**Background**

A company that tests sensors and flight equipment needs its own unmanned aeroplane. It has to carry test loads and observation equipment at speeds that its propeller aircraft don't reach. The product is a jet-powered, fixed-wing unmanned aeroplane that works from short paved strips and travels between them by road. Six will be built a year. It is a premium product: performance comes before price, but six aircraft a year must pay for the tooling.

**Goals**

- Carry up to 30 kg of payload, with a clear view straight down at least 100 mm across.
- Carry at least 35 kg of fuel together with the full payload.
- Reach 250 km/h.
- Take off and stop within a ground run of 150 m each, at full mass, at sea level.
- Stay controllable after the loss of any one battery.
- Let a person beside it stop the engine from outside, while it can still be braked and steered.

**Constraints**

- Take-off mass 150 kg at most; empty mass 80 kg at most.
- Span 8 m and length 4.5 m at most.
- For the road it comes apart into pieces no longer than 4 m.
- At full mass it bears a manoeuvre of 3.8 g and a touchdown at a sink rate of 2.1 m/s.
- It stands outdoors in rain and strong sun. Water and leaked fuel must not collect inside.
- Payload, batteries and electronics can be reached without cutting or unbonding anything.

## Design

**What the strip and the road decide**

I start with the ground run, because it sets wing and engine together. A straight tapered wing of 7 m span, with a chord of 640 mm at the root and 360 mm at the tip, has about 3.5 m². With a lift coefficient of 1.4 with flaps, which I assume, 150 kg stalls at √(2 × 1,471 / (1.225 × 3.5 × 1.4)) = 22 m/s, so it lifts off at about 26.6 m/s. With 500 N of thrust and some 100 N of drag and rolling resistance, the run is 26.6² / (2 × 400/150) = 133 m. An engine of 300 N would need 265 m. So I buy a 500 N turbojet.

The road limit splits the wing at the pod. Each panel is 3.48 m long from the inner end of its joiner to its tip.

**Where a jet can live**

An engine on a pylon over the wing would have its axis about 285 mm higher than one behind the pod, and 500 N × 0.285 m = 142 N m of pitching moment would come and go with the throttle. An engine inside the pod would need a hot pipe past the fuel. I put it behind the wing, on the centre line. A tail on a single fuselage would then stand in the jet, so two booms, 1,000 mm apart, carry an inverted-V tail over it. The panels slope at 34°, and their faces stay about 395 mm from the jet's axis.

The engine's hot end lies in a spun stainless shield that ends 36 mm behind the nozzle, so the jet draws cooling air through it. A steel wall separates it from the cold intake room. The cowl is polycarbonate, and a phenolic ring keeps the shield's heat from it. Two stainless cradles and two band clamps hold the engine.

**The wing's bending path**

At 3.8 g each wing lifts 2.8 kN, centred about 1.49 m from the middle. A 7075 box tube, 35 × 75 × 3, slides from each wing into a carry-through of 42 × 82 × 3. Two 12 mm ball-lock pins hold each side, 60 and 256 mm from the middle. The joiner is worst at the outer pin: 2.8 kN × 1.23 m = 3.45 kN m, over a section modulus of 11,640 mm³, gives 296 MPa. The carry-through sees 279 MPa at the middle. Where the joiner ends, 700 mm out, the spar's 35 × 3 caps carry 2.44 kN m over 85 mm, which is 273 MPa. 7075-T6 yields near 500 MPa.

For the skins, a glass or carbon laminate would be lighter. It also asks for lay-up and cure on every one of more than twenty shells. I form ASA sheet over simple tools: 1 mm on wing and tail, 3 mm on the pod. Such a thin skin would buckle between ribs up to 987 mm apart, so from the third rib outward it is bonded to arches of routed rigid foam, which also tie it to the spar. I pay for this in mass.

Ribs, frames and trays are laser-cut birch plywood that slots together. The three inner ribs of each wing are aluminium: the first takes the wing's root pin, and the other two hold the boom's socket. Curved caps, fairings and covers are sintered nylon, which needs no tool at six sets a year.

**Booms and tail**

Each boom is a 6061 tube, 60 × 1.5, ground at its end to fit a socket in the wing. If both tail panels, 0.63 m² together, reached a lift coefficient of 0.8 at 250 km/h, they would put about 620 N on each boom, 1.82 m behind the socket. That is 1.13 kN m on 3,660 mm³, or 309 MPa, above the yield of 6061 at about 275 MPa. At 200 km/h it is under 200 MPa. I keep the tube, and the autopilot must cut the ruddervators' travel above 200 km/h, to about 25 × (200/250)² = 16° at 250 km/h.

**Moving the surfaces**

One bought servo, 6 N m rated and 12 peak, serves all seven steered axes. I take a hinge-moment coefficient of 0.01 per degree.

- An aileron at 20° and 250 km/h needs about 13 N m. Its levers gear the servo up by at least 1.5, to 9 rated and 18 peak.
- A flap at 35° needs about 8 N m at 35 m/s, and has the same 9 and 18. Flaps stay in above that speed.
- A ruddervator at 25° and 250 km/h needs about 7.6 N m, against 6 and 12 at 1 to 1.
- The nose leg carries about 160 N at rest. Even if neither wheel rolled, turning it would take 160 × 0.8 × 0.055 = 7 N m, against 6 and 12.

So full aileron travel at top speed is for short moments only, and the ruddervators' travel is already cut there. Each surface turns on an aluminium tube in plastic bushes. The middle hinge locates it, and the end hinges leave 3.2 mm, enough for the longer side of an aileron to grow by about 35 K more than the wing. I fit no mass balances, which saves weight and leaves flutter to be proven. Flutter could break it up over people, so ailerons and ruddervators must get balances, sized from their weighed parts.

**Touching down**

At 2.1 m/s, 150 kg bring 331 J. I estimate a peak of 4.6 g, or 3.4 kN a wheel. Telescopic main legs would need seals and bearings on each side. One flat 7075 bar, 80 × 16, runs from wheel to wheel instead. Rubber-lined clamps hold it, so it has no hole where it bends most. It bends most between the clamps, whose middles are 372 mm inboard of the wheels' middles: 3.4 kN × 0.372 m = 1.26 kN m on 3,413 mm³, or 370 MPa. The bar is bent hard, at an inner radius of eight thicknesses. Handbooks ask for more than nine in 7075-T6 this thick, so the radius must grow, or the bar must be bent soft and hardened afterwards. It has no damper and may bounce; if the drop test shows that, dampers must be added. Two keel beams take its bolts.

The nose leg is a tube with a slider, 50 mm of stroke, a spring and a bought damper. The spring works from about 160 to 700 N and takes about 22 J, and the damper's 800 N takes 40 J. The nose's share of the landing is about 36 J.

Electric brakes of 30 N m a wheel give 560 N at the tyres, enough to stop from 25 m/s in about 85 m. That puts 23 kJ into each disc and warms it by about 350 K, which has to be checked with the brakes' maker.

**Load, fuel and wires**

Payload and fuel lie close to the centre of gravity. Using up the fuel changes the trim little, but 30 kg of payload, about 0.2 m ahead of that centre, move it forward by about a tenth of the mean chord. The payload hangs under a 9 mm plywood tray over a belly hatch with a glass pane. The polyethylene tank above it holds about 49 litres, or 39 kg, and its narrow waist between the spar frames is its baffle. It needs a rotational mould, whose cost over six tanks a year isn't worked out yet.

Two packs feed the flight bus, each through a fuse and an ideal diode, so either can carry it alone. A third runs the engine. The outside button stops the pump, shuts the fuel valve and cuts the surface servos, but leaves brakes and steering on. Looms run along the pod's walls and through the ribs behind the spar, and part at keyed plugs at wing root, boom and tail. The engine's fuel hose runs along the right wall.

Frames, trays and beams are joined first and lowered into the lower shell. Landing gear, engine and tank follow, then the upper shell. The tank is built in for good and is filled through its hatch. In the field the wings slide in, their pins go in through the tank hatch, and the tail bolts to the booms. A boom's bolt is reached from the wing's root, so booms go on before the wing does.

**Against the brief**

- Span 7.0 m, length 4.09 m, longest road piece 3.48 m: met.
- Empty mass 80 kg: missed. I estimate about 90 kg, to be weighed. The ASA skins must give way to laminate, of glass over the satellite receiver, at the cost of lay-up, and a mass list that counts tub and balances must show what else has to get lighter.
- 35 kg of fuel with full payload: missed. The tank holds it, but 150 − 90 − 30 leaves 30 kg. At 80 kg empty, even a full tank fits: 80 + 30 + 39 = 149 kg.
- Take-off mass 150 kg: met only with that fuel limit.
- Payload 30 kg: met for strength, missed for room with ordinary equipment. The bay is only about 256 × 299 × 144 mm, or 11 litres, so 30 kg would have to be as dense as solid aluminium. The payload hatch must become a tub under the belly, sized from the equipment and the ground clearance, with the pane and a drain in its floor; it costs drag.
- View down: met, 120 mm.
- 3.8 g: met by calculation in the wing's bending path; bonded joints are to be tested.
- Sink of 2.1 m/s: the leg holds at the estimated load; a drop test must confirm 4.6 g.
- 250 km/h: to be tested, with the tub, flutter and the reduced tail travel.
- Ground runs, about 133 and 85 m: to be tested.
- Loss of one battery: met. The flight bus draws 17 A at most, and each of its two packs feeds it through a 20 A fuse. Losing the third stops the engine, and the aeroplane glides under control.
- Outside stop: met.
- Rain and fuel: to be tested. There are drains in belly and cowl, and limber holes in five of the eight frames. The closed bays of wings and tail would hold water, so each drains at its low end. A wing's underside rises by 0.064 × (640 − 360) = 18 mm from root to tip, so its 6 mm holes lie beside the inner rib of each bay, where the lower foam stops 12 mm short and leaves a gutter. The tail's panels fall outward at 34°, so theirs lie at the outer ends. Booms, boom fairings, tips and the tail's apex have holes too; a tail tip's goes right through, as one shape serves both sides. The servos' bays drain through their covers, and the ribs in the moving surfaces are notched. Sun on the skins: to be tested. The plywood is still bare birch, and must be sealed.
- Access: met, through three screwed hatches, and six screwed covers for the servos in wings and tail. The power board's rear screws lie up to 47 mm under the deck between two hatches, and need a short key.
- Six a year: the processes suit it, but it isn't shown that six aircraft pay for the tooling; that must be costed before any mould is ordered.

The model that follows has no laminate, tub or balances yet. Next come:

1. the mass list, then laminate and tub, which hold up the release, as they change the moulds,
2. the balances, which wait for the laminate surfaces' weight, and without which nothing is released to fly.

design.py (build123d, millimetres) builds the pieces and their assembly, and ends with product, the parts list, where each made piece names the folder of its shop programs. Its other words: bodies: what moves as one, the first standing still; joins: how the copies of a body hold; joints: a tree, each at 0 in the pose drawn; stops: copies that meet at the end of a range; loops: pins that close a linkage; rolls: how it runs on the floor; springs: their two ends; cables: drawn only; order: each copy with the way it comes from, and how far; show: about six seconds of the product at work; along: threaded on before the wire is fixed; carries: the load of its use; yearly: how many are made in a year; spec: the ratings, loads, sizes and flows of such a product; drives: what moves each axis; tools: tool points with their payload; balances: it walks, flies, swims or balances. Part 1 of 5:

FILE: design.py
import math
from bisect import bisect
from functools import cache

from build123d import *

# The nose points to -y, and +x is the aeroplane's left. The origin lies on the floor between the main wheels.
# Spars and joiners are sized for 150 kg at 3.8 g, and the gear for 150 kg that sink at 2.1 m/s (4.6 g)

BOND = 0.1  # glue line under a skin
SET_BACK = 0.08  # each skin stands back so far from a butt seam
SEAM = 0.6  # gap round a hatch
LEAN = math.tan(math.radians(2))  # draft at a skin's rim
RIB_T, FRAME_T, STOUT_T, GEAR_T = 4, 6, 9, 12  # plywood and plate
CLEAR = {3: 3.4, 4: 4.5, 5: 5.5, 6: 6.6, 8: 9}  # clearance holes, ISO 273
FITTED_M4 = 4.1

# Wing: inner and outer x, nose and tail at each, height of the chord, thickness and camber. The section is NACA 3418
ROOT_X, TIP_X, HALF_SPAN, CHORD_Z = 365, 3400, 3500, 660
ROOT_NOSE, ROOT_TAIL = -320, 320
WING = (ROOT_X, TIP_X, ROOT_NOSE, ROOT_TAIL, -140, 220, CHORD_Z, 0.18, 0.03)
WING_WALL, WING_HINGE_Y, SPLIT_X = 1, 130, 1802  # the lower skin has a joint on the rib at SPLIT_X
SPAR_Y, CAP_W, CAP_T, WEB_T, RIB_RIM = -70, 35, 3, 1, 7  # box spar
JOINER_H, JOINER_WALL, JOINER_Z, JOINER_X, PACKER_W = 75, 3, 679, (20, 700), 30
CARRY_W, CARRY_H, CARRY_WALL = 42, 82, 3
LOCK_PIN_X, LOCK_PIN_D = (60, 256), 12  # two ball-lock pins hold each wing; their plain shanks bear in reamed holes
WING_PIN, WING_PIN_D, WING_PLUG, WING_PLUG_D = (-250, 668), 16, (-18, 688), 24
LOOM_Y, LOOM_HOLE = -34, 14
# Between the ribs the skins are bonded to arches of rigid foam, which keep them from buckling and tie them to the spar
CORE_NOSE, CORE_REAR_Y, CORE_PLAY, CORE_LEG, CORE_R = 0.11, 83, 0.3, 5, 10  # nose (root of its share of the chord), rear y, play at the ribs, feet, their radius
CORE_T, CORE_PAD = {1: 6, -1: 4}, (12, 30)  # above and below; thickness and reach of the pad over the spar
CORE_GUTTER = 12  # a lower core stops so far short of its bay's inner rib, and water runs along the gap to the drain
SERVO_BAY, ROD_WAY = (-134, 36, -26), (-20, 20, 58)  # notches in the lower and upper cores: from the horn's x, and front y
# Wing tip: x, nose, tail, share of the thickness, rise at nose and tail
WING_TIP = [(TIP_X, -140, 220, 1, 0, 0), (3425, -137, 221, 0.93, 1, 6), (3450, -128, 222, 0.76, 3, 17), (3472, -112, 223, 0.54, 7, 28),
            (3490, -84, 224, 0.32, 13, 39), (HALF_SPAN, -50, 224, 0.18, 19, 46)]
LIGHT, LIGHT_D = (3474, -75, 670), 16

# Booms
BOOM_X, BOOM_Z, BOOM_D, BOOM_WALL, BOOM_Y = 500, 675, 60, 1.5, (-15, 2010)
SOCKET_D, COLLAR_D, COLLAR_L, BOOM_BOLT_Y, BOOM_RIBS = 64, 74, 20, 50, 45  # socket in the wing; its bolt pinches the collar on the boom
BOOM_SEAT_D, BOOM_SEAT_L, BOOM_PLAY, BOOM_PLUG_D = 59.8, 110, 0.04, 14  # the boom's end is ground to its socket, and plugs in as it slides home
SOCKET_PLATE_Y, SOCKET_PLATE_Z, PLATE_TENON = (SPAR_Y + CAP_W / 2 + WEB_T + FRAME_T / 2, 73), (-38, 40), 30
FAIRING_WALL = 3
CRUSH_D, CRUSH_WALL, CRUSH_L = 10, 1.5, 58  # the tail's bolts clamp through these tubes

# Tail: each panel is laid out from the point where the two would meet
TAIL_Z, TAIL_SLOPE, APEX_R = 1074, 34, 155
TAIL_ROOT, TAIL_TIP, TAIL_END = APEX_R * math.tan(math.radians(TAIL_SLOPE)), 956, 1026
TAIL_NOSE, TAIL_TAIL = 1820, 2190
TAIL = (TAIL_ROOT, TAIL_TIP, TAIL_NOSE, TAIL_TAIL, TAIL_NOSE, TAIL_TAIL, 0, 0.1, 0)
TAIL_WALL, TAIL_HINGE_Y, TAIL_SPAR_Y, TAIL_SPAR_D, TAIL_SPAR_WALL = 1, 2080, 1905, 22, 1
TAIL_BOLT_Y, TAIL_LOOM_Y, HARDPOINT_T, SADDLE_W = (1875, 1985), 1950, 10, 44
TAIL_WAY_Y, TAIL_WAY_D = 1945, 16  # for the servo's lead through the ribs
TAIL_CAP = [(TAIL_TIP, 1820, 2190, 1, 0, 0), (976, 1825, 2190, 0.93, 0, 0), (996, 1845, 2190, 0.74, 0, 0), (1014, 1880, 2190, 0.48, 0, 0),
            (TAIL_END, 1920, 2190, 0.25, 0, 0)]

# Control surfaces: first and last x, x of the horn, travel (tail edge up is positive)
SURFACES = {"flap": (602, 1800, 1200, (-35, 0)), "aileron": (1804, 3398, 2800, (-15, 20)), "ruddervator": (107, 954, 800, (-25, 25))}
# Linkages: radius and angle of the horn, radius and angle of the servo's arm, how far the servo lies under the hinge
LEVERS = {"flap": (22, 107, 14, 129, 12), "aileron": (48, -90, 32, -90, 12), "ruddervator": (32, -90, 32, -90, 0), "steering": (32, -90, 32, -90, 0)}
GEARING = {"flap": (1.5, 1.8), "aileron": (1.5, 1.7), "ruddervator": (1, 1), "steering": (1, 1)}  # least and most over the travel
SERVO_RATED, SERVO_PEAK, SERVO_SPEED = 6, 12, 150
SURFACE_WALL, EDGE_R, DROOP = 1, 2.2, 4.4
SKIN_GAP, HINGE_REACH = 14, 38  # from the hinge line to the skins' edge, and to the rear spar
TUBE_D, TUBE_WALL, TUBE_INSET, HINGE_T, HINGE_BUSH_D, HINGE_SCREWS, HINGE_TAP = 10, 1, 4, 10, 12, 5, (12, 15)
TUBE_GROUND_D = 9.95  # the hinge tubes are ground centreless, and turn freely in bushes 10 x 12 that have closed in their seats
NOTCH, NOTCH_DEEP, NOTCH_R, HORN_SLOT = 20, 12, 3, (-24, 9)
SURFACE_CORE, SURFACE_RIB = (0.25, 0.65), 0.85  # shares of the chord: a foam core ties the two skins together between these, and the ribs end here
HINGE_FLANGE, HINGE_PLAY, HINGE_FLOAT, BACKING = 1, 0.2, 3.2, (9, 22, 2)  # the middle hinge locates a surface; at the end hinges it grows freely in the sun
PIN_WAY_D, SET_COLLAR_D, SET_COLLAR_L, SET_SCREW_HOLE = 11, 20, 10, 5.1  # a DIN 705 collar's screw stands in a hole of each hinge tube, which draws out through the wing's tip or the tail's apex
# Servo and pushrod
ROD_SPAN, ARM_T, ARM_HOLES, ARM_SQUARE, PIN_D, FORK_W, FORK_REACH = 105, 3, (LEVERS["flap"][2], LEVERS["aileron"][2]), 8, 4, 8, 24
SERVO_X, SERVO_T, SERVO_L, SERVO_BELOW, SERVO_HUB_D, SERVO_PLUG_X = (-45, 19), 26, 72, 13, 14, -30
SERVO_SCREWS = [(x, y) for x in (-38, 13) for y in (-8, 8)]
WINDOW, COVER, COVER_T = (-112, 14, -152, -80), (-130, 32, -160, -66), 1.2  # from the horn and the hinge line
WIDE_FOOT = (20, 14)  # of the anchor nuts on thin skins
COVER_SCREWS = [(x, y) for x in (-122, 24) for y in (-142, -90)]
WING_RIBS = [ROOT_X + FRAME_T / 2, BOOM_X - BOOM_RIBS, BOOM_X + BOOM_RIBS, SURFACES["flap"][2] - SERVO_BELOW + RIB_T / 2, SPLIT_X,
             SURFACES["aileron"][2] - SERVO_BELOW + RIB_T / 2, TIP_X - RIB_T / 2]
SERVO_RIBS, CORE_BAYS = {3: "flap", 5: "aileron"}, list(zip(WING_RIBS[2:], WING_RIBS[3:]))

# Pod: y, half width, belly, back, fullness below and above
POD = [(-1770, 0, 470, 498, 2, 2), (-1730, 70, 426, 536, 2, 2), (-1650, 122, 398, 590, 2.1, 2), (-1500, 177, 378, 657, 2.2, 2),
       (-1270, 226, 360, 714, 2.3, 2.1), (-1050, 252, 347, 732, 2.4, 2.2),
       (-830, 268, 338, 738, 2.7, 2.3), (-640, 281, 342, 740, 3.3, 2.4), (-460, 293, 354, 741, 3.8, 2.5), (-200, 299, 370, 742, 4.2, 2.6),
       (0, 295, 378, 740, 4.4, 2.6), (160, 282, 386, 734, 4.1, 2.5),
       (320, 256, 404, 722, 3.6, 2.4), (360, 248, 410, 718, 3.5, 2.4)]
NOSE_Y, CAP_Y, PITOT_Z, PITOT_D, PITOT_L = -1770, -1730, 472, 10, 130
PARTING = ((-1050, 490), (-460, CHORD_Z))  # the shells' seam rises from the nose's height to the wing's
POD_WALL, LEDGE_T, LEDGE_W, LEDGE_LAP = 3, 2, 22, {"front": 9, "tank": 15, "payload": 9}
# Wing shoulder: x, how far its nose runs ahead of the root's, how far its underside drops, how far its back sinks into the pod
SHOULDER = [(150, 250, 60, 16), (250, 230, 58, 3), (285, 150, 48, 0.5), (305, 70, 24, 0), (325, 25, 8, 0), (345, 6, 2, 0), (ROOT_X, 0, 0, 0), (385, 0, 0, 0)]
BLEND_R = 25  # between pod and shoulder
# Hatches in plan: front and rear y, half width, radius of the rear corners; the front hatch's bow as x, y; and their screws
HATCHES = {"front": (-1684, -950, 208, 70), "tank": (-875, 250, 175, 60), "payload": (-455, -112, 150, 45)}
HATCH_SIDE, PANE_D, PANE_T, SIGHT_D = {"front": 1, "tank": 1, "payload": -1}, 140, 3, 120  # the payload looks down through a pane in its hatch
HATCH_BOW = [(42, -1676), (84, -1645), (122, -1587), (154, -1500), (181, -1380), (200, -1220)]
HATCH_SCREWS = {"front": 12, "tank": 16, "payload": 8}  # the foam tape on the ledges stays undrawn
SCOOPS = {"side": (-640, -510, (0.07, 0.16), 10), "lower side": (-640, -510, (0.215, 0.305), 10), "cheek": (-1080, -950, (0.1, 0.28), 8)}  # front and rear y, share of the way from seam to keel, height
VENT_D, SCOOP_WALL = 20, 4  # the scoops bear a hand's push
WHIP, WHIP_L, BELLY_WHIP, BELLY_LEAN = (157, -1480), 112, (158, -950), 11
STOP_BUTTON, BUTTON_HOLE = (-215, -830), 16.5  # the master switch stands opposite
BELLY_WAYS, VENT_WAY = [(215, -125), (-215, -125)], (-195, -500)  # for the brakes' leads and the tank's vent
AIR_OUTLETS, AIR_OUTLET_D = [(x, 255) for x in (-105, -35, 35, 105)], 32  # 1.7 times the scoops' holes
DRAINS, DRAIN_D, LIMBER_D = [(0, -830), (0, SPAR_Y)], 6, 14  # at the belly's low point, and behind the payload hatch; the frames have limber holes

# Frames (y, thickness) and trays
FRAMES = {"nose": (CAP_Y + FRAME_T / 2, FRAME_T), "battery": (-1580, FRAME_T), "gear": (-1304, GEAR_T), "bay": (-900, FRAME_T), "tank": (-470, FRAME_T),
          "front spar": (SPAR_Y - CARRY_W / 2 - STOUT_T / 2, STOUT_T), "rear spar": (SPAR_Y + CARRY_W / 2 + STOUT_T / 2, STOUT_T),
          "engine": (ROOT_TAIL - STOUT_T / 2, STOUT_T)}
# Tray: frames ahead and behind, height of its middle, thickness, half width, x of its tenons
TRAYS = {"battery": ("battery", "gear", 450, RIB_T, 112.5, 70), "avionics": ("gear", "bay", 470, RIB_T, 170, 130),
         "shelf": ("bay", "tank", 536, RIB_T, 175, 150),
         "payload": ("tank", "front spar", 525.5, STOUT_T, 180, 75), "floor": ("rear spar", "engine", 482, RIB_T, 180, 50)}
TENON = 40
# The payload hangs under its tray, next to the centre of gravity, and goes in from below. The fuel tray is screwed to the shelf
PAYLOAD_Y, PAYLOAD_SOCKET_Z, INSERT_D = sum(HATCHES["payload"][:2]) / 2, 495, 10
PAYLOAD_MOUNTS = [(x, PAYLOAD_Y + y) for x in (-100, 100) for y in (-125, 0, 125)]  # M6
FUEL_TRAY, SHELF_WINDOW, FUEL_TRAY_SCREWS = (-150, 150, -850, -478), (-138, 138, -842, -488), [(s * 136, y) for s in (1, -1) for y in (-715, -505)]
# Two keel beams carry the main gear, and run on to the nose leg as lower longerons; the upper longerons rise from the nose leg to the spar frames
KEEL_X, KEEL_Z, KEEL_W, KEEL_H, KEEL_WALL, KEEL_SPLICE, NUT_BLOCK_L = 150, 456, 25, 40, 2.4, 100, 24
LONGERON_ENDS, LONGERON_D, LONGERON_WALL, SQUARE_W, SQUARE_WALL = ((190, 515), (268, 618)), 16, 1.5, 20, 1
HOSE_D, NIPPLE_D, NIPPLE_BORE = 8, 5.5, 4  # fuel and vent hoses are 8 x 5, and are pushed over their nipples
GROMMETS = {"Belly": (9, 6, 3.4), "Vent": (12, HOSE_D, 3.4), "Filler": (48, 42, 3.4), "Firewall": (14, HOSE_D, 9.5), "Socket": (10, 5, 4), "Boom": (10, 5, 2.5),
            "Rib": (LOOM_HOLE, 11, RIB_T), "Tail": (TAIL_WAY_D, 12, HARDPOINT_T)}  # hole, bore, width of the groove
LOOM_WAY, HOSE_WAY, WAY_D, FIREWALL_WAYS = (260, 548), (255, 505), 24, [(-115, 660), (-150, 650)]
# Tank, 49 litres, built in before the upper shell: front and rear y, half width, floor and top of each cell. The waist between the spar frames is its baffle,
# and the rear cell its sump
TANK_CELLS = {"front": (-464, -102, 230, 530, 712), "waist": (-150, 10, 100, 530, 632), "rear": (-38, 290, 230, 484, 632)}
TANK_R, TANK_WALL, TANK_STRAPS = 20, 2.7, {"front": -345, "rear": 160}  # the least wall, at the waist's inside corners
TANK_BEADS, BEAD_R, BEAD_DEEP = {"front": (-390, -180), "rear": (40, 215)}, 20, 8
TANK_PORTS, FILLER_D, PORT_D = {"filler": (0, -270, "front"), "outlet": (60, 115, "rear"), "vent": (-90, -428, "front")}, 40, 12
NECK_H, ELBOW = 31, (9, 22)  # the filler's neck passes through the tank hatch, so that a spill stays outside; height and reach of the nipples
PACK, PACK_Y, PACK_STRAPS, PACK_STOP_W, PACK_VOLTS = (75, 190, 65), -1450, (-1500, -1400), 15, 25.2
# Equipment (tray, x, y, width, length, height)
UNITS = {"Autopilot": ("avionics", -95, -1120, 70, 110, 36), "Command radio": ("avionics", 95, -1110, 60, 90, 26),
         "Transponder": ("avionics", 0, -1110, 50, 70, 20), "Satellite receiver": ("avionics", -95, -1245, 60, 60, 22),
         "Engine controller": ("fuel", -100, -795, 70, 90, 30), "Header tank": ("fuel", 95, -620, 90, 160, 96), "Fuel filter": ("fuel", 15, -690, 26, 70, 32),
         "Fuel pump": ("fuel", -45, -625, 40, 100, 46), "Fuel valve": ("fuel", -115, -600, 28, 50, 34)}
UNIT_FLANGE = (10, 2)  # avionics are screwed down from above, by a flange on each side
BOARD, BOARD_AT, BOARD_T, PILLAR_H = (200, 110), (0, -975), 1.6, 10
PLUGS = {"pack 1": (-55, -44), "pack 2": (55, -44), "stop": (-14, -44), "master": (14, -44), "left wing": (68, 44), "brakes": (33, 44), "steering": (11, 44),
         "payload": (-11, 44), "autopilot": (-33, 44), "right wing": (-68, 44)}
BOARD_HOLES = [(sx * (BOARD[0] / 2 - 5), sy * (BOARD[1] / 2 - 5)) for sx in (1, -1) for sy in (1, -1)] + [(-7, 33), (-7, -37)]

# Engine bay. The cowl's lip stands off the pod's back and flanks, as the air intake. A steel wall, the shield ring, shuts this cold room
# behind the compressor. The hot end lies in a steel shield, through which the jet draws cooling air. Six screws from behind hold shield and cowl
ENGINE_Z, ENGINE_D, ENGINE_Y, FIREWALL_T, ENGINE_PORTS = 575, 190, 345, 0.5, [(-62, -40), (-73, -10)]
COWL = [(300, 288, 399, 756, 2.9, 3.6), (380, 272, 400, 754, 2.7, 3.1), (450, 240, 400.5, 752, 2.3, 2.5), (530, 186, 401, 750, 2, 2)]
RING_Y, RING_T, RING_GAP = 500, 0.8, 0.5
COWL_Y, COWL_WALL, COWL_SCREW_R = (ROOT_TAIL + FIREWALL_T, RING_Y + RING_T / 2 + FRAME_T), 2, 164
COWL_DRAIN_Y = 330  # rain and leaked fuel leave the engine's cold room at its low point, behind the former
COWL_SCREWS = [(COWL_SCREW_R * math.cos(k * math.pi / 3), ENGINE_Z + COWL_SCREW_R * math.sin(k * math.pi / 3)) for k in range(6)]
LIP_STAYS, STAY_W = (-30, -10, 10, 28, 45, 65, 90), 10  # angles of the former's fingers, which hold the lip
BAND_Y, BAND_W, BAND_T, BAND_GAP, BAND_R, BAND_LEG, BAND_BOLT_X, BAND_END = (530, 640), 25, 0.8, 1.6, 2, 6, 112, 122
BAND_BORE = ENGINE_D - 0.2  # the bands are drawn tight round the casing, until their ears close on a washer
BAND_NUT_H = 8
CRADLE_T, CRADLE_R, CRADLE_X, CRADLE_IN, CRADLE_END, CRADLE_H, CRADLE_BOLTS = 2.5, 2.5, 130, 101, 660, (110, 26), [(108, 480), (108, 540)]
SHIELD, SHIELD_T, SHIELD_RIM, SHIELD_BEND = [(154, 0), (136, 160), (66, 355)], 0.5, 171, 2  # inside radius and length; it ends 36 behind the nozzle
SHIELD_VENTS, SHIELD_VENT_D, SHIELD_VENT_Z = 12, 24, 30
SCREEN_D, SCREEN_L, SCREEN_RIBS = 134, 56, 8  # a dome with 2.3 times the throat's area clear

# Wheels
TYRE_D, TYRE_W, BEAD_D, RIM_D, RIM_HALF, FLANGE_D, FLANGE_T, WEB_HALF = 215, 55, 107.5, 110, 20, 124, 3, 4
BEARING_BORE, BEARING_D, BEARING_W, HUB_HALF, BOSS_D = 15, 32, 9, 22, 42  # seats for 6002 bearings
WHEEL_BOLT_R, WHEEL_HOLE_D, DISC_D, DISC_T, DISC_Z = 36, 20, 110, 2.8, -41
VALVE_D, VALVE_SLOT = 6, 8  # the tube's valve passes between the halves, and out by a lightening hole
AXLE_Z, AXLE_THREAD, AXLE_THREAD_L, RELIEF_D, RELIEF_L, AXLE_WASHER = TYRE_D / 2, 12, 21, 9.4, 3, (20, 12.2, 4)
MAIN_X, NOSE_X, LEG_Y = 522, 55, -1270
# Main legs: one flat spring from wheel to wheel. It lies between rubber pads in two clamps, which let it flex, and has no hole where it bends most
LEG_W, LEG_T, LEG_TOP, LEG_FACE, LEG_FOOT = 80, 16, 364, -51, 80
LEG_R, LEG_SLOPE, LEG_KNEE_X = 136, 40, 270  # the hard bar needs wide bends, and the lower ones end over the calipers
CLAMP_W, CLAMP_BACK, CLAMP_BOLT_Y, PAD_T, PAD_FITTED = 20, 11, 52, 4, 3.3
LEG_BOLTS, LEG_HOLE, POST_D, CALIPER_SCREWS = [(s * KEEL_X, t * CLAMP_BOLT_Y) for s in (1, -1) for t in (-1, 1)], 8.4, 20, [(25, 15), (25, -15)]
# Nose leg
STRUT_Z, STRUT_D, STEERING_BUSH_D, THRUST_Z, THRUST_D = (317, 574), 40, 36, (377, 383), 42
JOURNAL_D = STEERING_BUSH_D - 0.1  # the steering bushes close when pressed in, and the guide bush swells the journal
STRUT_BORE, SPRING_BORE, BORE_STEP_Z = 32, 32.5, 472
SLIDER_D, SLIDER_FOOT, GUIDE_Z, HEAD_L, STROKE, PLUG_L = 28, 90, (314, 404), 15, 50, 20
BLOCK_Z, BLOCK_T, BLOCK_BACK, BLOCK_BOLT_X, BLOCK_EAR, BLOCK_BORE, BUSH_FLANGE = (395, 530), 20, -28, 38, 12, 40, 2
STRUT_PIN_Z, STRUT_PIN_D, CAP_D, CAP_H, HORN_SCREWS, CAP_TAP = 564, 6, 44, 8, 10, (10, 13)
LINK_Y, LINK_Z, LINK_L, LINK_T, LINK_PIN_D, LUG_W, LUG_BACK, LUG_SCREWS = 31, (334, 112.5), 120, 5, 6, 10, 39.5, 11
FOOT_W, FOOT_H, FOOT_BORE = 36, 45, SLIDER_D + 0.04
SPRING_D, SPRING_WIRE, SPRING_COILS, SPRING_FREE = 29, 4, 15, 150
DAMPER_D, DAMPER_ROD_D, DAMPER_EYE_D, SPRING_GUIDE_D = 15, 6, 10, 19  # an oil damper stands inside the spring, pinned at both ends
STEER_TRAVEL, BRACKET_T, BRACKET_BOLTS = 30, 2, [(95, 548), (140, 548)]


# Curves and surfaces
def through(rows, at):
    """The row at `at`, on curves that pass through the given rows and never overshoot them."""
    k = min(max(bisect([r[0] for r in rows], at) - 1, 0), len(rows) - 2)
    rate = lambda i, c: (rows[i + 1][c] - rows[i][c]) / (rows[i + 1][0] - rows[i][0])

    def slope(i, c):
        p, q = rate(max(i - 1, 0), c), rate(min(i, len(rows) - 2), c)
        return 2 * p * q / (p + q) if p * q > 0 else 0

    a, b = rows[k], rows[k + 1]
    h = b[0] - a[0]
    t = (at - a[0]) / h
    return [(1 + 2 * t) * (1 - t) ** 2 * a[c] + t * (1 - t) ** 2 * h * slope(k, c) + t * t * (3 - 2 * t) * b[c] + t * t * (t - 1) * h * slope(k + 1, c)
            for c in range(1, len(a))]


def steps(first, last, count):
    return [first + (last - first) * k / (count - 1) for k in range(count)]


def polar(radius, degrees):
    return radius * math.cos(math.radians(degrees)), radius * math.sin(math.radians(degrees))


def solve(rising, low, high):
    """Where a rising function passes through 0."""
    for _ in range(40):
        mid = (low + high) / 2
        low, high = (mid, high) if rising(mid) < 0 else (low, mid)
    return mid


def spline(points):
    return Edge.make_spline([Vector(p) for p in points], parameters=list(range(len(points))))


def closed(*runs):
    """A closed outline: a smooth curve through each run of points, and straight lines between the runs."""
    edges = []
    for run, after in zip(runs, runs[1:] + runs[:1]):
        if len(run) > 1:
            edges.append(spline(run))
        if (Vector(run[-1]) - Vector(after[0])).length > 1e-4:
            edges.append(Edge.make_line(run[-1], after[0]))
    return Wire(edges)


def inward(surface, u, v):
    return (surface(u + 0.5, v) - surface(u - 0.5, v)).cross(surface(u, v + 0.002) - surface(u, v - 0.002)).normalized() * surface.sense


def under(surface, u, v, depth):
    """The point that lies `depth` under the surface, in its section at u."""
    at = u
    for _ in range(5 if depth else 1):
        point = surface(at, v) + inward(surface, at, v) * depth
        miss = u - point.dot(surface.along)
        at += miss
        if abs(miss) < 0.002:
            break
    return point + surface.along * miss


def parting(y):
    (y0, z0), (y1, z1) = PARTING
    t = min(max((y - y0) / (y1 - y0), 0), 1)
    return z0 + (z1 - z0) * t * t * (3 - 2 * t)


@cache
def hull(name, side):
    """The upper (1) or lower (-1) face of the pod or the cowl: v runs from -1 to 1, rim to rim, and on past the rims."""
    row = cache(lambda y: through(POD if name == "pod" else COWL, y))

    def surface(y, v):
        half, belly, back, below, above = row(y)
        mid = parting(y) if name == "pod" else ENGINE_Z
        high, n = (back - mid, above) if side > 0 else (mid - belly, below)
        c, s = math.sin(v * math.pi / 2), math.cos(v * math.pi / 2)
        r = (abs(c) ** n + max(s, 0) ** n) ** (-1 / n)
        return Vector(r * c * (half - LEAN * high * r * s), y, mid + side * high * r * s)

    surface.along, surface.sense = Vector(0, 1, 0), side
    return surface


STATIONS = {"pod": [-1736, -1715, -1688, -1655, -1615, -1570, -1520, *steps(-1465, 345, 32)], "cowl": steps(308, 522, 9)}


@cache
def hull_body(name, side, depth):
    """Half of the pod or cowl, `depth` under its skin. It runs on past the seam."""
    past = 0.08 + 0.005 * depth
    return Solid.make_loft([closed([under(hull(name, side), y, v, depth) for v in steps(-1 - past, 1 + past, 29)]) for y in STATIONS[name]])


@cache
def hull_face(name, side, depth):
    return max(hull_body(name, side, depth).faces(), key=lambda face: face.area)


@cache
def girth(name, side, y, depth):
    """The lofted skin's section at y: a point for each share of the way from rim to rim."""
    face = hull_face(name, side, depth)
    v = solve(lambda v: face.position_at(0.5, v).Y - y, 0, 1)
    way = 1 if face.position_at(1, v).X > 0 else -1
    return lambda share: face.position_at(0.5 + way * (share - 0.5), v)


@cache
def on_pod(side, x, y):
    """A place on the pod's skin over or under (x, y). Its z points out."""
    line = girth("pod", side, y, 0)
    share = solve(lambda share: line(share).X - x, 0, 1)
    normal = (line(share + 0.001) - line(share)).cross(girth("pod", side, y + 1, 0)(share) - line(share)).normalized() * side
    return Plane(line(share), x_dir=Vector(0, 1, 0) - normal * normal.Y, z_dir=normal).location


@cache
def bulkhead(name, y, thickness, wall):
    """The outline of a flat frame that fits into the pod or the cowl."""
    halves, mid = [], hull(name, 1)(y, 1).Z
    for side in (1, -1):
        faces = [sorted((math.atan2(p.X, side * (p.Z - mid)), math.hypot(p.X, p.Z - mid)) for p in map(girth(name, side, y + dy, wall), steps(0, 1, 121)))
                 for dy in (-thickness / 2, thickness / 2)]
        angles = [math.atan2(p.X, side * (p.Z - mid)) for p in (hull(name, side)(y, v) for v in steps(-1, 1, 33))]
        reach = [min(through(rows, a)[0] for rows in faces) - 1.2 * BOND for a in angles]
        halves.append([(r * math.sin(a), mid + side * r * math.cos(a)) for a, r in zip(angles, reach)])
    half = min(run[-1][0] for run in halves)
    upper, lower = ([(-half, mid), *run[1:-1], (half, mid)] for run in halves)
    return Face(closed(lower, upper[::-1]))


def ordinate(t, side, thick, camber):
    """A four-digit aerofoil at t squared of its chord, as a share of the chord."""
    c = t * t
    half = 5 * thick * (0.2969 * t - 0.126 * c - 0.3516 * c**2 + 0.2843 * c**3 - 0.1 * c**4)
    return half + side * camber * (c * (0.8 - c) / 0.16 if c < 0.4 else (0.2 + c * (0.8 - c)) / 0.36)


@cache
def foil(panel, side):
    """The upper (1) or lower (-1) face of the wing or of a tail panel."""
    x0, x1, nose0, tail0, nose1, tail1, z, thick, camber = panel

    def surface(x, t):
        f = (x - x0) / (x1 - x0)
        nose, tail = nose0 + (nose1 - nose0) * f, tail0 + (tail1 - tail0) * f
        return Vector(x, nose + (tail - nose) * t * t, z + side * (tail - nose) * ordinate(t, side, thick, camber))

    surface.along, surface.sense = Vector(1, 0, 0), -side
    return surface


def chord_at(panel, side, x, y, depth=0):
    return solve(lambda t: under(foil(panel, side), x, t, depth).Y - y, 0.1, 1)


def height(panel, side, x, y, depth=0):
    return under(foil(panel, side), x, chord_at(panel, side, x, y, depth), depth).Z


def on_foil(panel, x, y, depth=0):
    """A place on a panel's underside, or `depth` further in. Its z points out."""
    surface, t = foil(panel, -1), chord_at(panel, -1, x, y)
    normal = -inward(surface, x, t)
    return Plane(surface(x, t) - normal * depth, x_dir=Vector(0, 1, 0) - normal * normal.Y, z_dir=normal).location


def foil_run(panel, side, x, depth, first=0, last=0.89):
    return [under(foil(panel, side), x, t, depth) for t in steps(first, last, 23)]


def foil_body(panel, x0, x1, depth, first=0, last=1):
    return Solid.make_loft([closed(foil_run(panel, 1, x, depth, first, last), foil_run(panel, -1, x, depth, first, last)[::-1]) for x in (x0, x1)], ruled=True)


@cache
def shoulder(side):
    def surface(x, t):
        ahead, drop, sink = through(SHOULDER, x)
        point = foil(WING, side)(ROOT_X, t)
        return Vector(x, point.Y - ahead * (1 - t * t) ** 2, point.Z - (sink if side > 0 else drop) * math.sin(t * math.pi))

    surface.along, surface.sense = Vector(1, 0, 0), -side
    return surface


@cache
def pod_body(side, depth):
    """Half of the pod with its wing shoulders, `depth` under its skin. It runs on past the seam."""
    sections = []
    for x in (150, 190, 225, 250, 268, 282, 293, 303, 313, 324, 336, 350, 365, 380):
        run = [under(shoulder(side), x, t, depth) for t in steps(0, 1.05, 22)]
        skirt = [run[0] + Vector(0, -0.05, -side) * drop for drop in (24, 16, 8)]
        sections.append(closed(skirt + run, *([(x, end.Y, CHORD_Z - side * 90)] for end in (run[-1], skirt[0]))))
    floor, far = CHORD_Z - side * (6 + depth), CHORD_Z - side * 120
    with BuildPart() as wing:
        add(Solid.make_loft(sections))
        block(0, 450, -900, 900, floor - side, far, Mode.SUBTRACT)
    with BuildPart() as body:
        add([hull_body("pod", side, depth), wing.part, wing.part.mirror(Plane.YZ)], clean=False)
        block(-400, 400, PARTING[1][0] - 20 + depth, 500, floor, far, Mode.SUBTRACT)
        block(-400, 400, ROOT_TAIL + 10 + depth, 500, 300, 800, Mode.SUBTRACT)
        fillet([edge for edge in body.edges() if 700 < edge.length < 1000 and 190 < abs(edge.center().X) < 320 and abs(edge.center().Z - CHORD_Z) > 30],
               BLEND_R + depth)
    return body.part


def pod_half(side, beyond=0, shift=0):
    """The room on one side of the shells' seam."""
    (y0, z0), (y1, z1) = [(y, z + shift) for y, z in PARTING]
    front, rear, far = CAP_Y - beyond, ROOT_TAIL + beyond, 560 + side * 400
    with BuildPart() as room:
        with BuildSketch(Plane.YZ) as side_view:
            with BuildLine():
                Bezier((y0, z0), ((2 * y0 + y1) / 3, z0), ((y0 + 2 * y1) / 3, z1), (y1, z1))
                Polyline((y1, z1), (rear, z1), (rear, far), (front, far), (front, z0), (y0, z0))
            make_face()
        extrude(side_view.sketch, amount=ROOT_X + beyond, both=True)
    return room.part


def blister(point, stations, across, arch, rise, wall=COVER_T):
    """A thin cover on a skin, with a tunnel along it. point(u, w, lift) lies over the skin; rise gives the tunnel's height at each station."""
    sections = []
    for u, high in zip(stations, rise):
        runs = []
        for lift, grow in ((BOND, 0), (BOND + wall, 0.06)):
            a, b = arch[0] - grow * (arch[1] - arch[0]), arch[1] + grow * (arch[1] - arch[0])
            vault = [point(u, (a + b) / 2 + (a - b) / 2 * math.cos(k), lift + high * round(math.sin(k), 9) ** 0.8) for k in steps(0, math.pi, 9)]
            runs.append([[point(u, w, lift) for w in steps(across[0], a, 4)], vault, [point(u, w, lift) for w in steps(b, across[1], 4)]])
        sections.append(closed(*runs[0], *(run[::-1] for run in runs[1][::-1])))
    return Solid.make_loft(sections)


# Plain features
def holes(places, diameter):
    with Locations(*places):
        Circle(diameter / 2, mode=Mode.SUBTRACT)


def patch(x0, x1, y0, y1, radius=0, mode=Mode.ADD):
    with Locations(((x0 + x1) / 2, (y0 + y1) / 2)):
        RectangleRounded(abs(x1 - x0), abs(y1 - y0), radius, mode=mode) if radius else Rectangle(abs(x1 - x0), abs(y1 - y0), mode=mode)


def block(x0, x1, y0, y1, z0, z1, mode=Mode.ADD):
    with Locations(((x0 + x1) / 2, (y0 + y1) / 2, (z0 + z1) / 2)):
        Box(abs(x1 - x0), abs(y1 - y0), abs(z1 - z0), mode=mode)


def barrel(diameter, z0, z1, mode=Mode.ADD, at=((0, 0),)):
    with Locations(*[(x, y, (z0 + z1) / 2) for x, y in at]):
        Cylinder(diameter / 2, abs(z1 - z0), mode=mode)


def drill(places, diameter, depth=30, above=None):
    """Holes down the z of each place."""
    above = depth if above is None else above
    with Locations(*[place * Pos(0, 0, (above - depth) / 2) for place in places]):
        Cylinder(diameter / 2, depth + above, rotation=(0, 0, 45), mode=Mode.SUBTRACT)


def facing(point, way):
    return Plane(origin=point, z_dir=way).location


def turned(*outline):
    """A round piece from its half section, as (diameter, z)."""
    with BuildPart() as part:
        with BuildSketch(Plane.XZ):
            add(Face(Wire.make_polygon([(d / 2, z) for d, z in outline])))
        revolve(axis=Axis.Z)
    return part.part


def sleeve(outside, bore, length, edge=0.3):
    return turned((bore, 0), (outside - 2 * edge, 0), (outside, edge), (outside, length - edge), (outside - 2 * edge, length), (bore, length))


def tube(diameter, wall, length):
    with BuildPart() as part:
        with BuildSketch():
            Circle(diameter / 2)
            Circle(diameter / 2 - wall, mode=Mode.SUBTRACT)
        extrude(amount=length)
    return part.part


# Places
def other_side(place, own="x"):
    """The mirrored place, for a piece that is symmetric across its own x, y or z."""
    plane, flip = Plane(place), lambda v: Vector(-v.X, v.Y, v.Z)
    return Plane(flip(plane.origin), x_dir=flip(plane.x_dir) * (-1 if own == "x" else 1), z_dir=flip(plane.z_dir) * (-1 if own == "z" else 1)).location


def both(places, own="x"):
    return [*places, *(other_side(place, own) for place in places)]


def across(x):
    """Where a rib stands: its x runs aft, its y up."""
    return Plane((x, 0, 0), x_dir=(0, 1, 0), z_dir=(1, 0, 0)).location


def upright(y):
    """Where a frame stands: its x runs to the left, its y up."""
    return Plane((0, y, 0), x_dir=(1, 0, 0), z_dir=(0, -1, 0)).location


FLIP = Rot(180, 0, 0)
AFT = Rot(-90, 0, 0)  # turns a piece's z aft
TAIL_AT = Pos(0, 0, TAIL_Z) * Rot(0, TAIL_SLOPE, 0)
BOOM_ON_TAIL = (TAIL_AT.inverse() * Pos(BOOM_X, 0, BOOM_Z)).position


# Wing and tail
def panel_of(name):
    return (TAIL, TAIL_WALL, TAIL_HINGE_Y) if name == "ruddervator" else (WING, WING_WALL, WING_HINGE_Y)


@cache
def hinge_line(name):
    """On its panel: x runs along the hinge line, through the middle of the panel's thickness."""
    panel, _, y = panel_of(name)
    z0, z1 = ((height(panel, 1, x, y) + height(panel, -1, x, y)) / 2 for x in panel[:2])
    slope = (z1 - z0) / (panel[1] - panel[0])
    return Pos(0, y, z0 - slope * panel[0]) * Rot(0, -math.degrees(math.atan(slope)), 0)


def hinge_xs(name):
    first, last, horn = SURFACES[name][:3]
    inset = NOTCH - HINGE_FLOAT - HINGE_FLANGE - HINGE_T / 2
    return first + inset, horn - ARM_T / 2 - SET_COLLAR_L - HINGE_PLAY - HINGE_FLANGE - HINGE_T / 2, last - inset


def rod_slant(name):
    horn_r, horn_angle, arm_r, arm_angle, drop = LEVERS[name]
    return math.degrees(math.asin((polar(horn_r, horn_angle)[1] + drop - polar(arm_r, arm_angle)[1]) / ROD_SPAN))


def servo_axis(name):
    levers = LEVERS[name]
    return polar(*levers[:2])[0] - polar(ROD_SPAN, rod_slant(name))[0] - polar(*levers[2:4])[0], -levers[4]


def servo_holes(x, y):
    holes([(x, y)], SERVO_HUB_D + 2)
    holes([(x + dx, y + dy) for dx, dy in SERVO_SCREWS], CLEAR[4])


def servo_on_rib(name):
    centre = (hinge_line(name) * Pos(SURFACES[name][2] - SERVO_BELOW + RIB_T / 2, *servo_axis(name))).position
    return centre.Y, centre.Z


def cover_screws(name, depth):
    panel, _, y = panel_of(name)
    return [on_foil(panel, SURFACES[name][2] + dx, y + dy, depth) for dx, dy in COVER_SCREWS]


def window_plan(name):
    x, y = SURFACES[name][2], panel_of(name)[2]
    with BuildSketch() as plan:
        patch(x + WINDOW[0], x + WINDOW[1], y + WINDOW[2], y + WINDOW[3], 8)
    return plan.sketch


def low_spot(rib_x):
    """The lowest place of the wing's underside, just outboard of a rib."""
    x = rib_x + (RIB_T + CORE_GUTTER) / 2
    return x, foil(WING, -1)(x, 0.44).Y


# Drains in the lower skins. The wing's bays are lowest at their inner ends, the tail's at their outer ends; the last of each serves the gap behind the rear spar
FAIRING_DRAIN = (376, 97)
LOW_SPOTS = {WING: [*(low_spot(x) for x in WING_RIBS[:-1]), FAIRING_DRAIN, (610, 97)],
             TAIL: [(374, 1931), (BOOM_ON_TAIL.X - HARDPOINT_T / 2 - 4, 2020), (TAIL_TIP - RIB_T - 4, 1931), (TAIL_TIP - 6, 2048)]}


@cache
def skin(panel, side, x0, x1, wall, hinge_y, servo=None):
    with BuildPart() as part:
        add(Solid.make_loft([closed(foil_run(panel, side, x, 0), foil_run(panel, side, x, wall)[::-1]) for x in steps(x0 + SET_BACK, x1 - SET_BACK, 3)]))
        split(bisect_by=Plane((0, 0, panel[6] + side * SET_BACK), z_dir=(0, 0, side)))
        if servo:
            drill(cover_screws(servo, 0), CLEAR[4], 5)
            drill([on_foil(panel, x, y) for x, y in LOW_SPOTS[panel] if x0 < x < x1], DRAIN_D, 5)
            extrude(window_plan(servo), amount=900, both=True, mode=Mode.SUBTRACT)
        split(bisect_by=Plane.XZ.offset(SKIN_GAP - hinge_y), keep=Keep.TOP)
    return part.part


def mirrored(piece):
    with BuildPart() as part:
        add(mirror(piece, about=Plane.YZ, mode=Mode.PRIVATE))
    return part.part


def make_upper_wing_skin_left():
    return skin(WING, 1, ROOT_X, TIP_X, WING_WALL, WING_HINGE_Y)


def make_inner_wing_skin_left():
    return skin(WING, -1, ROOT_X, SPLIT_X, WING_WALL, WING_HINGE_Y, "flap")


def make_outer_wing_skin_left():
    return skin(WING, -1, SPLIT_X, TIP_X, WING_WALL, WING_HINGE_Y, "aileron")


def make_upper_wing_skin_right():
    return mirrored(make_upper_wing_skin_left())


def make_inner_wing_skin_right():
    return mirrored(make_inner_wing_skin_left())


def make_outer_wing_skin_right():
    return mirrored(make_outer_wing_skin_left())


SPAR_FRONT, SPAR_BACK = SPAR_Y - CAP_W / 2 - WEB_T, SPAR_Y + CAP_W / 2 + WEB_T
REAR_SPAR_Y, TAIL_REAR_SPAR_Y = (y - HINGE_REACH - RIB_T / 2 for y in (WING_HINGE_Y, TAIL_HINGE_Y))
SPAR_EDGES = {side: [side * round(min(side * height(WING, side, x, y, WING_WALL) for y in (SPAR_FRONT, SPAR_BACK)) - RIB_RIM) for x in (ROOT_X, TIP_X)]
              for side in (1, -1)}
SPAR_L = TIP_X - ROOT_X - 1


def spar_z(side, x):
    root, tip = SPAR_EDGES[side]
    return root + (tip - root) * (x - ROOT_X) / (TIP_X - ROOT_X)


def make_spar_cap():
    with BuildPart() as part:
        block(0, SPAR_L, -CAP_W / 2, CAP_W / 2, -CAP_T / 2, CAP_T / 2)
    return part.part


def make_spar_web():
    with BuildPart() as part:
        with BuildSketch():
            Polygon(*[(x, spar_z(side, x)) for x, side in ((ROOT_X, -1), (TIP_X, -1), (TIP_X, 1), (ROOT_X, 1))], align=None)
            for x in range(820, TIP_X - 60, 110):
                holes([(x, (spar_z(1, x) + spar_z(-1, x)) / 2)], round((spar_z(1, x) - spar_z(-1, x)) / 2))
        extrude(amount=WEB_T / 2, both=True)
    return part.part


def box_tube(width, high, wall, x0, x1, pins=()):
    with BuildPart() as part:
        with BuildSketch(Plane.YZ.offset(x0)):
            Rectangle(width, high)
            Rectangle(width - 2 * wall, high - 2 * wall, mode=Mode.SUBTRACT)
        extrude(amount=x1 - x0)
        if pins:
            drill([facing((x, 0, 0), (0, 1, 0)) for x in pins], LOCK_PIN_D)
    return part.part


def make_wing_joiner():
    return box_tube(CAP_W, JOINER_H, JOINER_WALL, *JOINER_X, LOCK_PIN_X)


def packer_outline(side):
    ends = ROOT_X + 1, JOINER_X[1]
    return [*((x, JOINER_Z + side * JOINER_H / 2) for x in ends), *((x, spar_z(side, x) - side * (CAP_T + BOND / 2)) for x in ends[::-1])][::side]


def packer(side):
    """A wedge between the joiner and a spar cap."""
    with BuildPart() as part:
        with BuildSketch(Plane.XZ):
            Polygon(*packer_outline(side), align=None)
        extrude(amount=PACKER_W / 2, both=True)
    return part.part


def make_upper_packer():
    return packer(1)


def make_lower_packer():
    return packer(-1)


def make_carry_through():
    return box_tube(CARRY_W, CARRY_H, CARRY_WALL, -ROOT_X, ROOT_X, [s * x for x in LOCK_PIN_X for s in (1, -1)])


def lock_pin(grip):
    """Bought; its head lies over z = 0, and its button lets two balls sink into the shank."""
    shank, tip = LOCK_PIN_D - 0.04, -grip - 8
    with BuildPart() as part:
        add(turned((0, tip), (shank - 2, tip), (shank, tip + 1.5), (shank, 0), (18, 0), (18, 3), (13, 6), (13, 16), (24, 20), (24, 24), (8, 24), (8, 28), (0, 28)))
        with Locations(*[(0, s * (shank / 2 - 1.3), -grip - 1.6) for s in (1, -1)]):
            Sphere(2)
    return part.part


def rib_outline(panel, x, wall, end):
    runs = [[(p.Y, p.Z) for p in foil_run(panel, side, x, wall + BOND, 0, chord_at(panel, side, x, end, wall + BOND))] for side in (-1, 1)]
    return Face(closed(runs[0], runs[1][::-1]))


def loom_z(x):
    """The wing loom runs through the middle of the ribs, and over the boom socket."""
    return BOOM_Z + SOCKET_D / 2 + 7 if abs(x - BOOM_X) <= BOOM_RIBS else (height(WING, 1, x, LOOM_Y) + height(WING, -1, x, LOOM_Y)) / 2 + 8 * (x < TIP_X - 400)


def wing_rib(k):
    x, thickness = WING_RIBS[k], FRAME_T if k == 0 else RIB_T
    inner, nose = x - thickness / 2, foil(WING, 1)(x, 0).Y
    room = lambda y: [height(WING, side, x, y) for side in (-1, 1)]
    with BuildPart() as part:
        with BuildSketch():
            add(rib_outline(WING, x + thickness / 2, WING_WALL, REAR_SPAR_Y - RIB_T / 2))
            patch(SPAR_FRONT - BOND, SPAR_BACK + BOND, spar_z(-1, inner) - BOND, spar_z(1, inner) + BOND, mode=Mode.SUBTRACT)
            if k == 0:
                holes([WING_PIN], WING_PIN_D + BOND)
                holes([WING_PLUG], WING_PLUG_D + BOND)
            else:
                holes([(LOOM_Y, loom_z(x))], LOOM_HOLE)
            if k < 2:
                holes([(BOOM_BOLT_Y, BOOM_Z)], 20)  # the boom's bolt and its driver pass here
            elif k in SERVO_RIBS:
                servo_holes(*servo_on_rib(SERVO_RIBS[k]))
            else:
                holes([(30, sum(room(30)) / 2)], round(0.6 * (room(30)[1] - room(30)[0])))
            if k == 1:
                holes([(LOOM_Y + 2, BOOM_Z)], LOOM_HOLE)  # tail loom
            if k in (1, 2):
                for y in SOCKET_PLATE_Y:
                    patch(y - FRAME_T / 2 - BOND, y + FRAME_T / 2 + BOND, BOOM_Z - PLATE_TENON / 2 - BOND, BOOM_Z + PLATE_TENON / 2 + BOND, mode=Mode.SUBTRACT)
            if SPAR_FRONT - nose > 90:
                y = round(SPAR_FRONT - 0.36 * (SPAR_FRONT - nose))
                holes([(y, sum(room(y)) / 2)], round(0.6 * (room(y)[1] - room(y)[0])))
        extrude(amount=thickness / 2, both=True)
    return part.part


def make_wing_rib_1():
    return wing_rib(0)


def make_wing_rib_2():
    return wing_rib(1)


def make_wing_rib_3():
    return wing_rib(2)


def make_wing_rib_4():
    return wing_rib(3)


def make_wing_rib_5():
    return wing_rib(4)


def make_wing_rib_6():
    return wing_rib(5)


def make_wing_rib_7():
    return wing_rib(6)


def core_section(side, x):
    surface = foil(WING, side)
    depth = WING_WALL + BOND
    return [under(surface, x, t, depth) for t in steps(CORE_NOSE, chord_at(WING, side, x, CORE_REAR_Y, depth), 23)]


def core_ends(side, bay):
    x0, x1 = CORE_BAYS[bay]
    return x0 + RIB_T / 2 + (CORE_PLAY if side > 0 else CORE_GUTTER), x1 - RIB_T / 2 - CORE_PLAY


def core_roof(side, x):
    """The inside of a core's arch."""
    surface, wall = foil(WING, side), WING_WALL + BOND + CORE_T[side]
    ys = core_section(side, x)[0].Y + CORE_LEG + CORE_R, SPAR_Y, CORE_REAR_Y - CORE_LEG - CORE_R
    first, spar, last = (chord_at(WING, side, x, y, wall + CORE_R) for y in ys)
    pad = lambda y: (CORE_PAD[0] - CORE_T[side]) * math.exp(-((y - SPAR_Y) / CORE_PAD[1]) ** 2)
    return [under(surface, x, t, wall + pad(surface(x, t).Y)) for t in steps(first, spar, 15) + steps(spar, last, 12)[1:]]


def core_hollow(side, x):
    roof = spline(core_roof(side, x))
    edges, feet = [roof], []
    for end, way in ((0, -1), (1, 1)):
        along = roof % end
        leg = roof @ end + Vector(0, side * along.Z + way, -side * along.Y) * CORE_R
        feet.append(Vector(x, leg.Y, CHORD_Z - side * 3 * CORE_R))
        edges += [Edge.make_tangent_arc(roof @ end, along * way, leg), Edge.make_line(leg, feet[-1])]
    return Wire([*edges, Edge.make_line(*feet)])


def core_seat(side, x):
    """The height at which a core lies on its spar cap."""
    return spar_z(side, x) + side * BOND


def core_notches(side):
    inboard, outboard, front = SERVO_BAY if side < 0 else ROD_WAY
    with BuildSketch() as plan:
        for name in SERVO_RIBS.values() if side < 0 else ["flap"]:
            patch(SURFACES[name][2] + inboard, SURFACES[name][2] + outboard, front, 2 * CORE_REAR_Y, 12)
    return plan.sketch


@cache
def wing_core(side, bay):
    base, ends = CHORD_Z + side * BOND / 2, core_ends(side, bay)
    runs = [core_section(side, x) for x in ends]
    with BuildPart() as part:
        add(Solid.make_loft([closed(run, [(x, run[-1].Y, base)], [(x, run[0].Y, base)]) for x, run in zip(ends, runs)], ruled=True))
        add(Solid.make_loft([core_hollow(side, x) for x in ends], ruled=True), mode=Mode.SUBTRACT)
        with BuildSketch(Plane.XZ.offset(-SPAR_Y)):
            Polygon(*[*((x, CHORD_Z) for x in ends), *((x, core_seat(side, x)) for x in ends[::-1])][::side], align=None)
        extrude(amount=SPAR_BACK - SPAR_Y + BOND, both=True, mode=Mode.SUBTRACT)
        extrude(core_notches(side), amount=800, mode=Mode.SUBTRACT)
    return part.part


def make_upper_core_1_left():
    return wing_core(1, 0)


def make_upper_core_1_right():
    return mirrored(wing_core(1, 0))


def make_upper_core_2_left():
    return wing_core(1, 1)


def make_upper_core_2_right():
    return mirrored(wing_core(1, 1))


def make_upper_core_3_left():
    return wing_core(1, 2)


def make_upper_core_3_right():
    return mirrored(wing_core(1, 2))


def make_upper_core_4_left():
    return wing_core(1, 3)


def make_upper_core_4_right():
    return mirrored(wing_core(1, 3))


def make_lower_core_1_left():
    return wing_core(-1, 0)


def make_lower_core_1_right():
    return mirrored(wing_core(-1, 0))


def make_lower_core_2_left():
    return wing_core(-1, 1)


def make_lower_core_2_right():
    return mirrored(wing_core(-1, 1))


def make_lower_core_3_left():
    return wing_core(-1, 2)


def make_lower_core_3_right():
    return mirrored(wing_core(-1, 2))


def make_lower_core_4_left():
    return wing_core(-1, 3)


def make_lower_core_4_right():
    return mirrored(wing_core(-1, 3))


def hinge_screw_spots(name):
    return [(hinge_line(name) * Pos(x, 0, dz)).position for x in hinge_xs(name) for dz in (-HINGE_SCREWS, HINGE_SCREWS)]

def rear_spar(name, x0, x1):
    panel, wall, y = panel_of(name)
    with BuildPart() as part:
        with BuildSketch():
            lower, upper = ([(x, height(panel, side, x, y - HINGE_REACH, wall + BOND / 2)) for x in steps(x0, x1, 5)] for side in (-1, 1))
            add(Face(closed(lower, upper[::-1])))
            holes([(p.X, p.Z) for p in hinge_screw_spots(name)], CLEAR[4])
            if name == "flap":
                rod = (hinge_line(name) * Pos(SURFACES[name][2], 0, 0)).position
                patch(rod.X - 6, rod.X + 6, rod.Z + 6, rod.Z + 23, 3, Mode.SUBTRACT)
                holes([(BOOM_X, BOOM_Z)], SOCKET_D + BOND)
        extrude(amount=RIB_T / 2, both=True)
    return part.part


def make_inner_rear_spar():
    return rear_spar("flap", ROOT_X, SPLIT_X)


def make_outer_rear_spar():
    return rear_spar("aileron", SPLIT_X, TIP_X)


def tip_body(rows, panel, wall=0):
    """A tip that closes a panel; with wall, the room inside."""
    sections, first, last = [], rows[0][0] + wall, rows[-1][0] - 7 * wall
    for x in (first + (last - first) * f * (1.4 - 0.4 * f) for f in steps(0, 1, 9)):
        nose, tail, share, nose_up, tail_up = through(rows, x)
        chord, thick = tail - nose, panel[7] * share * (rows[0][2] - rows[0][1]) - 2.8 * wall
        middle = lambda c: panel[6] + nose_up + (tail_up - nose_up) * c * c + chord * ordinate(math.sqrt(c), 1, 0, panel[8] * share)
        spots = [(2.5 * wall + (chord - 32.5 * wall) * t * t, ordinate(t, 1, thick, 0)) for t in steps(0, 1, 15)]
        runs = [[(x, nose + y, middle(y / chord) + side * half) for y, half in spots] for side in (1, -1)]
        sections.append(closed(runs[0], runs[1][::-1]))
    return Solid.make_loft(sections)


@cache
def make_wing_tip_left():
    with BuildPart() as part:
        add(tip_body(WING_TIP, WING))
        add(tip_body(WING_TIP, WING, 1.6), mode=Mode.SUBTRACT)
        lamp = facing(LIGHT, (1, 0, 0))
        with Locations(lamp * Pos(0, 0, -10)):
            Cylinder(LIGHT_D / 2 + 4, 20)
        drill([lamp], LIGHT_D + 10, 0, 40)
        drill([lamp], LIGHT_D + 2 * BOND, 24, 0)
        drill([facing((TIP_X, LOOM_Y - 10, loom_z(TIP_X)), (1, 0, 0))], 36, 4)
        drill([hinge_line("aileron") * across(TIP_X)], PIN_WAY_D, 2, HALF_SPAN - TIP_X)
        drill([on_foil(WING, *low_spot(WING_RIBS[-1]))], DRAIN_D, 10)
    return part.part


def make_wing_tip_right():
    return mirrored(make_wing_tip_left())


def make_tip_light():
    with BuildPart() as part:
        with BuildSketch(Plane.XZ):
            with BuildLine():
                Polyline((0, 14), (0, -18), (LIGHT_D / 2, -18), (LIGHT_D / 2, 0), (12, 0), (12, 3))
                TangentArc((0, 14), (12, 3), tangent=(1, 0))
            make_face()
        revolve(axis=Axis.Z)
    return part.part


BOOM_AT = Pos(BOOM_X, 0, BOOM_Z) * AFT
SOCKET_L = REAR_SPAR_Y + RIB_T / 2 - SPAR_BACK
SOCKET_WAY = facing((0, 0, LOOM_Y + 2 - SPAR_BACK), (-1, 0, 0))  # where the tail loom enters the boom
BOOM_WAY = TAIL_AT * Pos(BOOM_ON_TAIL.X, TAIL_LOOM_Y, BOOM_ON_TAIL.Z) * Rot(0, -100, 0)  # and where it leaves, for the tail's socket


@cache
def make_boom_fairing_left():
    """The fixed trailing edge between root and flap"""
    x0, x1, edge = ROOT_X + 0.5, SURFACES["flap"][0] - 2, WING_HINGE_Y - SKIN_GAP + 0.3
    with BuildPart() as tongue:
        add(foil_body(WING, x0, x1, WING_WALL + BOND, 0.7, 0.92))
        block(x0 - 1, x1 + 1, REAR_SPAR_Y + RIB_T / 2, edge + 2, 600, 750, Mode.INTERSECT)
    with BuildPart() as part:
        add(foil_body(WING, x0, x1, 0, 0.7))
        split(bisect_by=Plane.XZ.offset(-edge), keep=Keep.BOTTOM)
        add(tongue.part)
        add(foil_body(WING, x0 + 2, x1 - 2, FAIRING_WALL, 0.7, 0.975), mode=Mode.SUBTRACT)
        with Locations(BOOM_AT * Pos(0, 0, (edge + ROOT_TAIL) / 2)):
            Cylinder(SOCKET_D / 2, ROOT_TAIL - edge)
        drill([BOOM_AT], BOOM_D + 0.6, 0, 400)
        drill([on_foil(WING, *FAIRING_DRAIN)], DRAIN_D, 10)
    return part.part


def make_boom_fairing_right():
    return mirrored(make_boom_fairing_left())


def make_boom_socket():
    collar, stop = BOOM_BOLT_Y - SPAR_BACK - COLLAR_L / 2, BOOM_Y[0] - SPAR_BACK
    bore = BOOM_SEAT_D + BOOM_PLAY
    with BuildPart() as part:
        add(turned((BOOM_D - 2, 0), (SOCKET_D - 1, 0), (SOCKET_D, 0.5), (SOCKET_D, collar), (COLLAR_D, collar), (COLLAR_D, collar + COLLAR_L),
                   (SOCKET_D, collar + COLLAR_L),
                   (SOCKET_D, SOCKET_L), (bore + 1, SOCKET_L), (bore, SOCKET_L - 0.5), (bore, stop), (BOOM_D - 2, stop)))
        bolt = facing((0, 0, collar + COLLAR_L / 2), (-1, 0, 0))
        drill([bolt], 6.1, 0, COLLAR_D)
        drill([bolt], 6, COLLAR_D, 0)  # M6
        drill([SOCKET_WAY], GROMMETS["Socket"][0], 0, COLLAR_D)
    return part.part
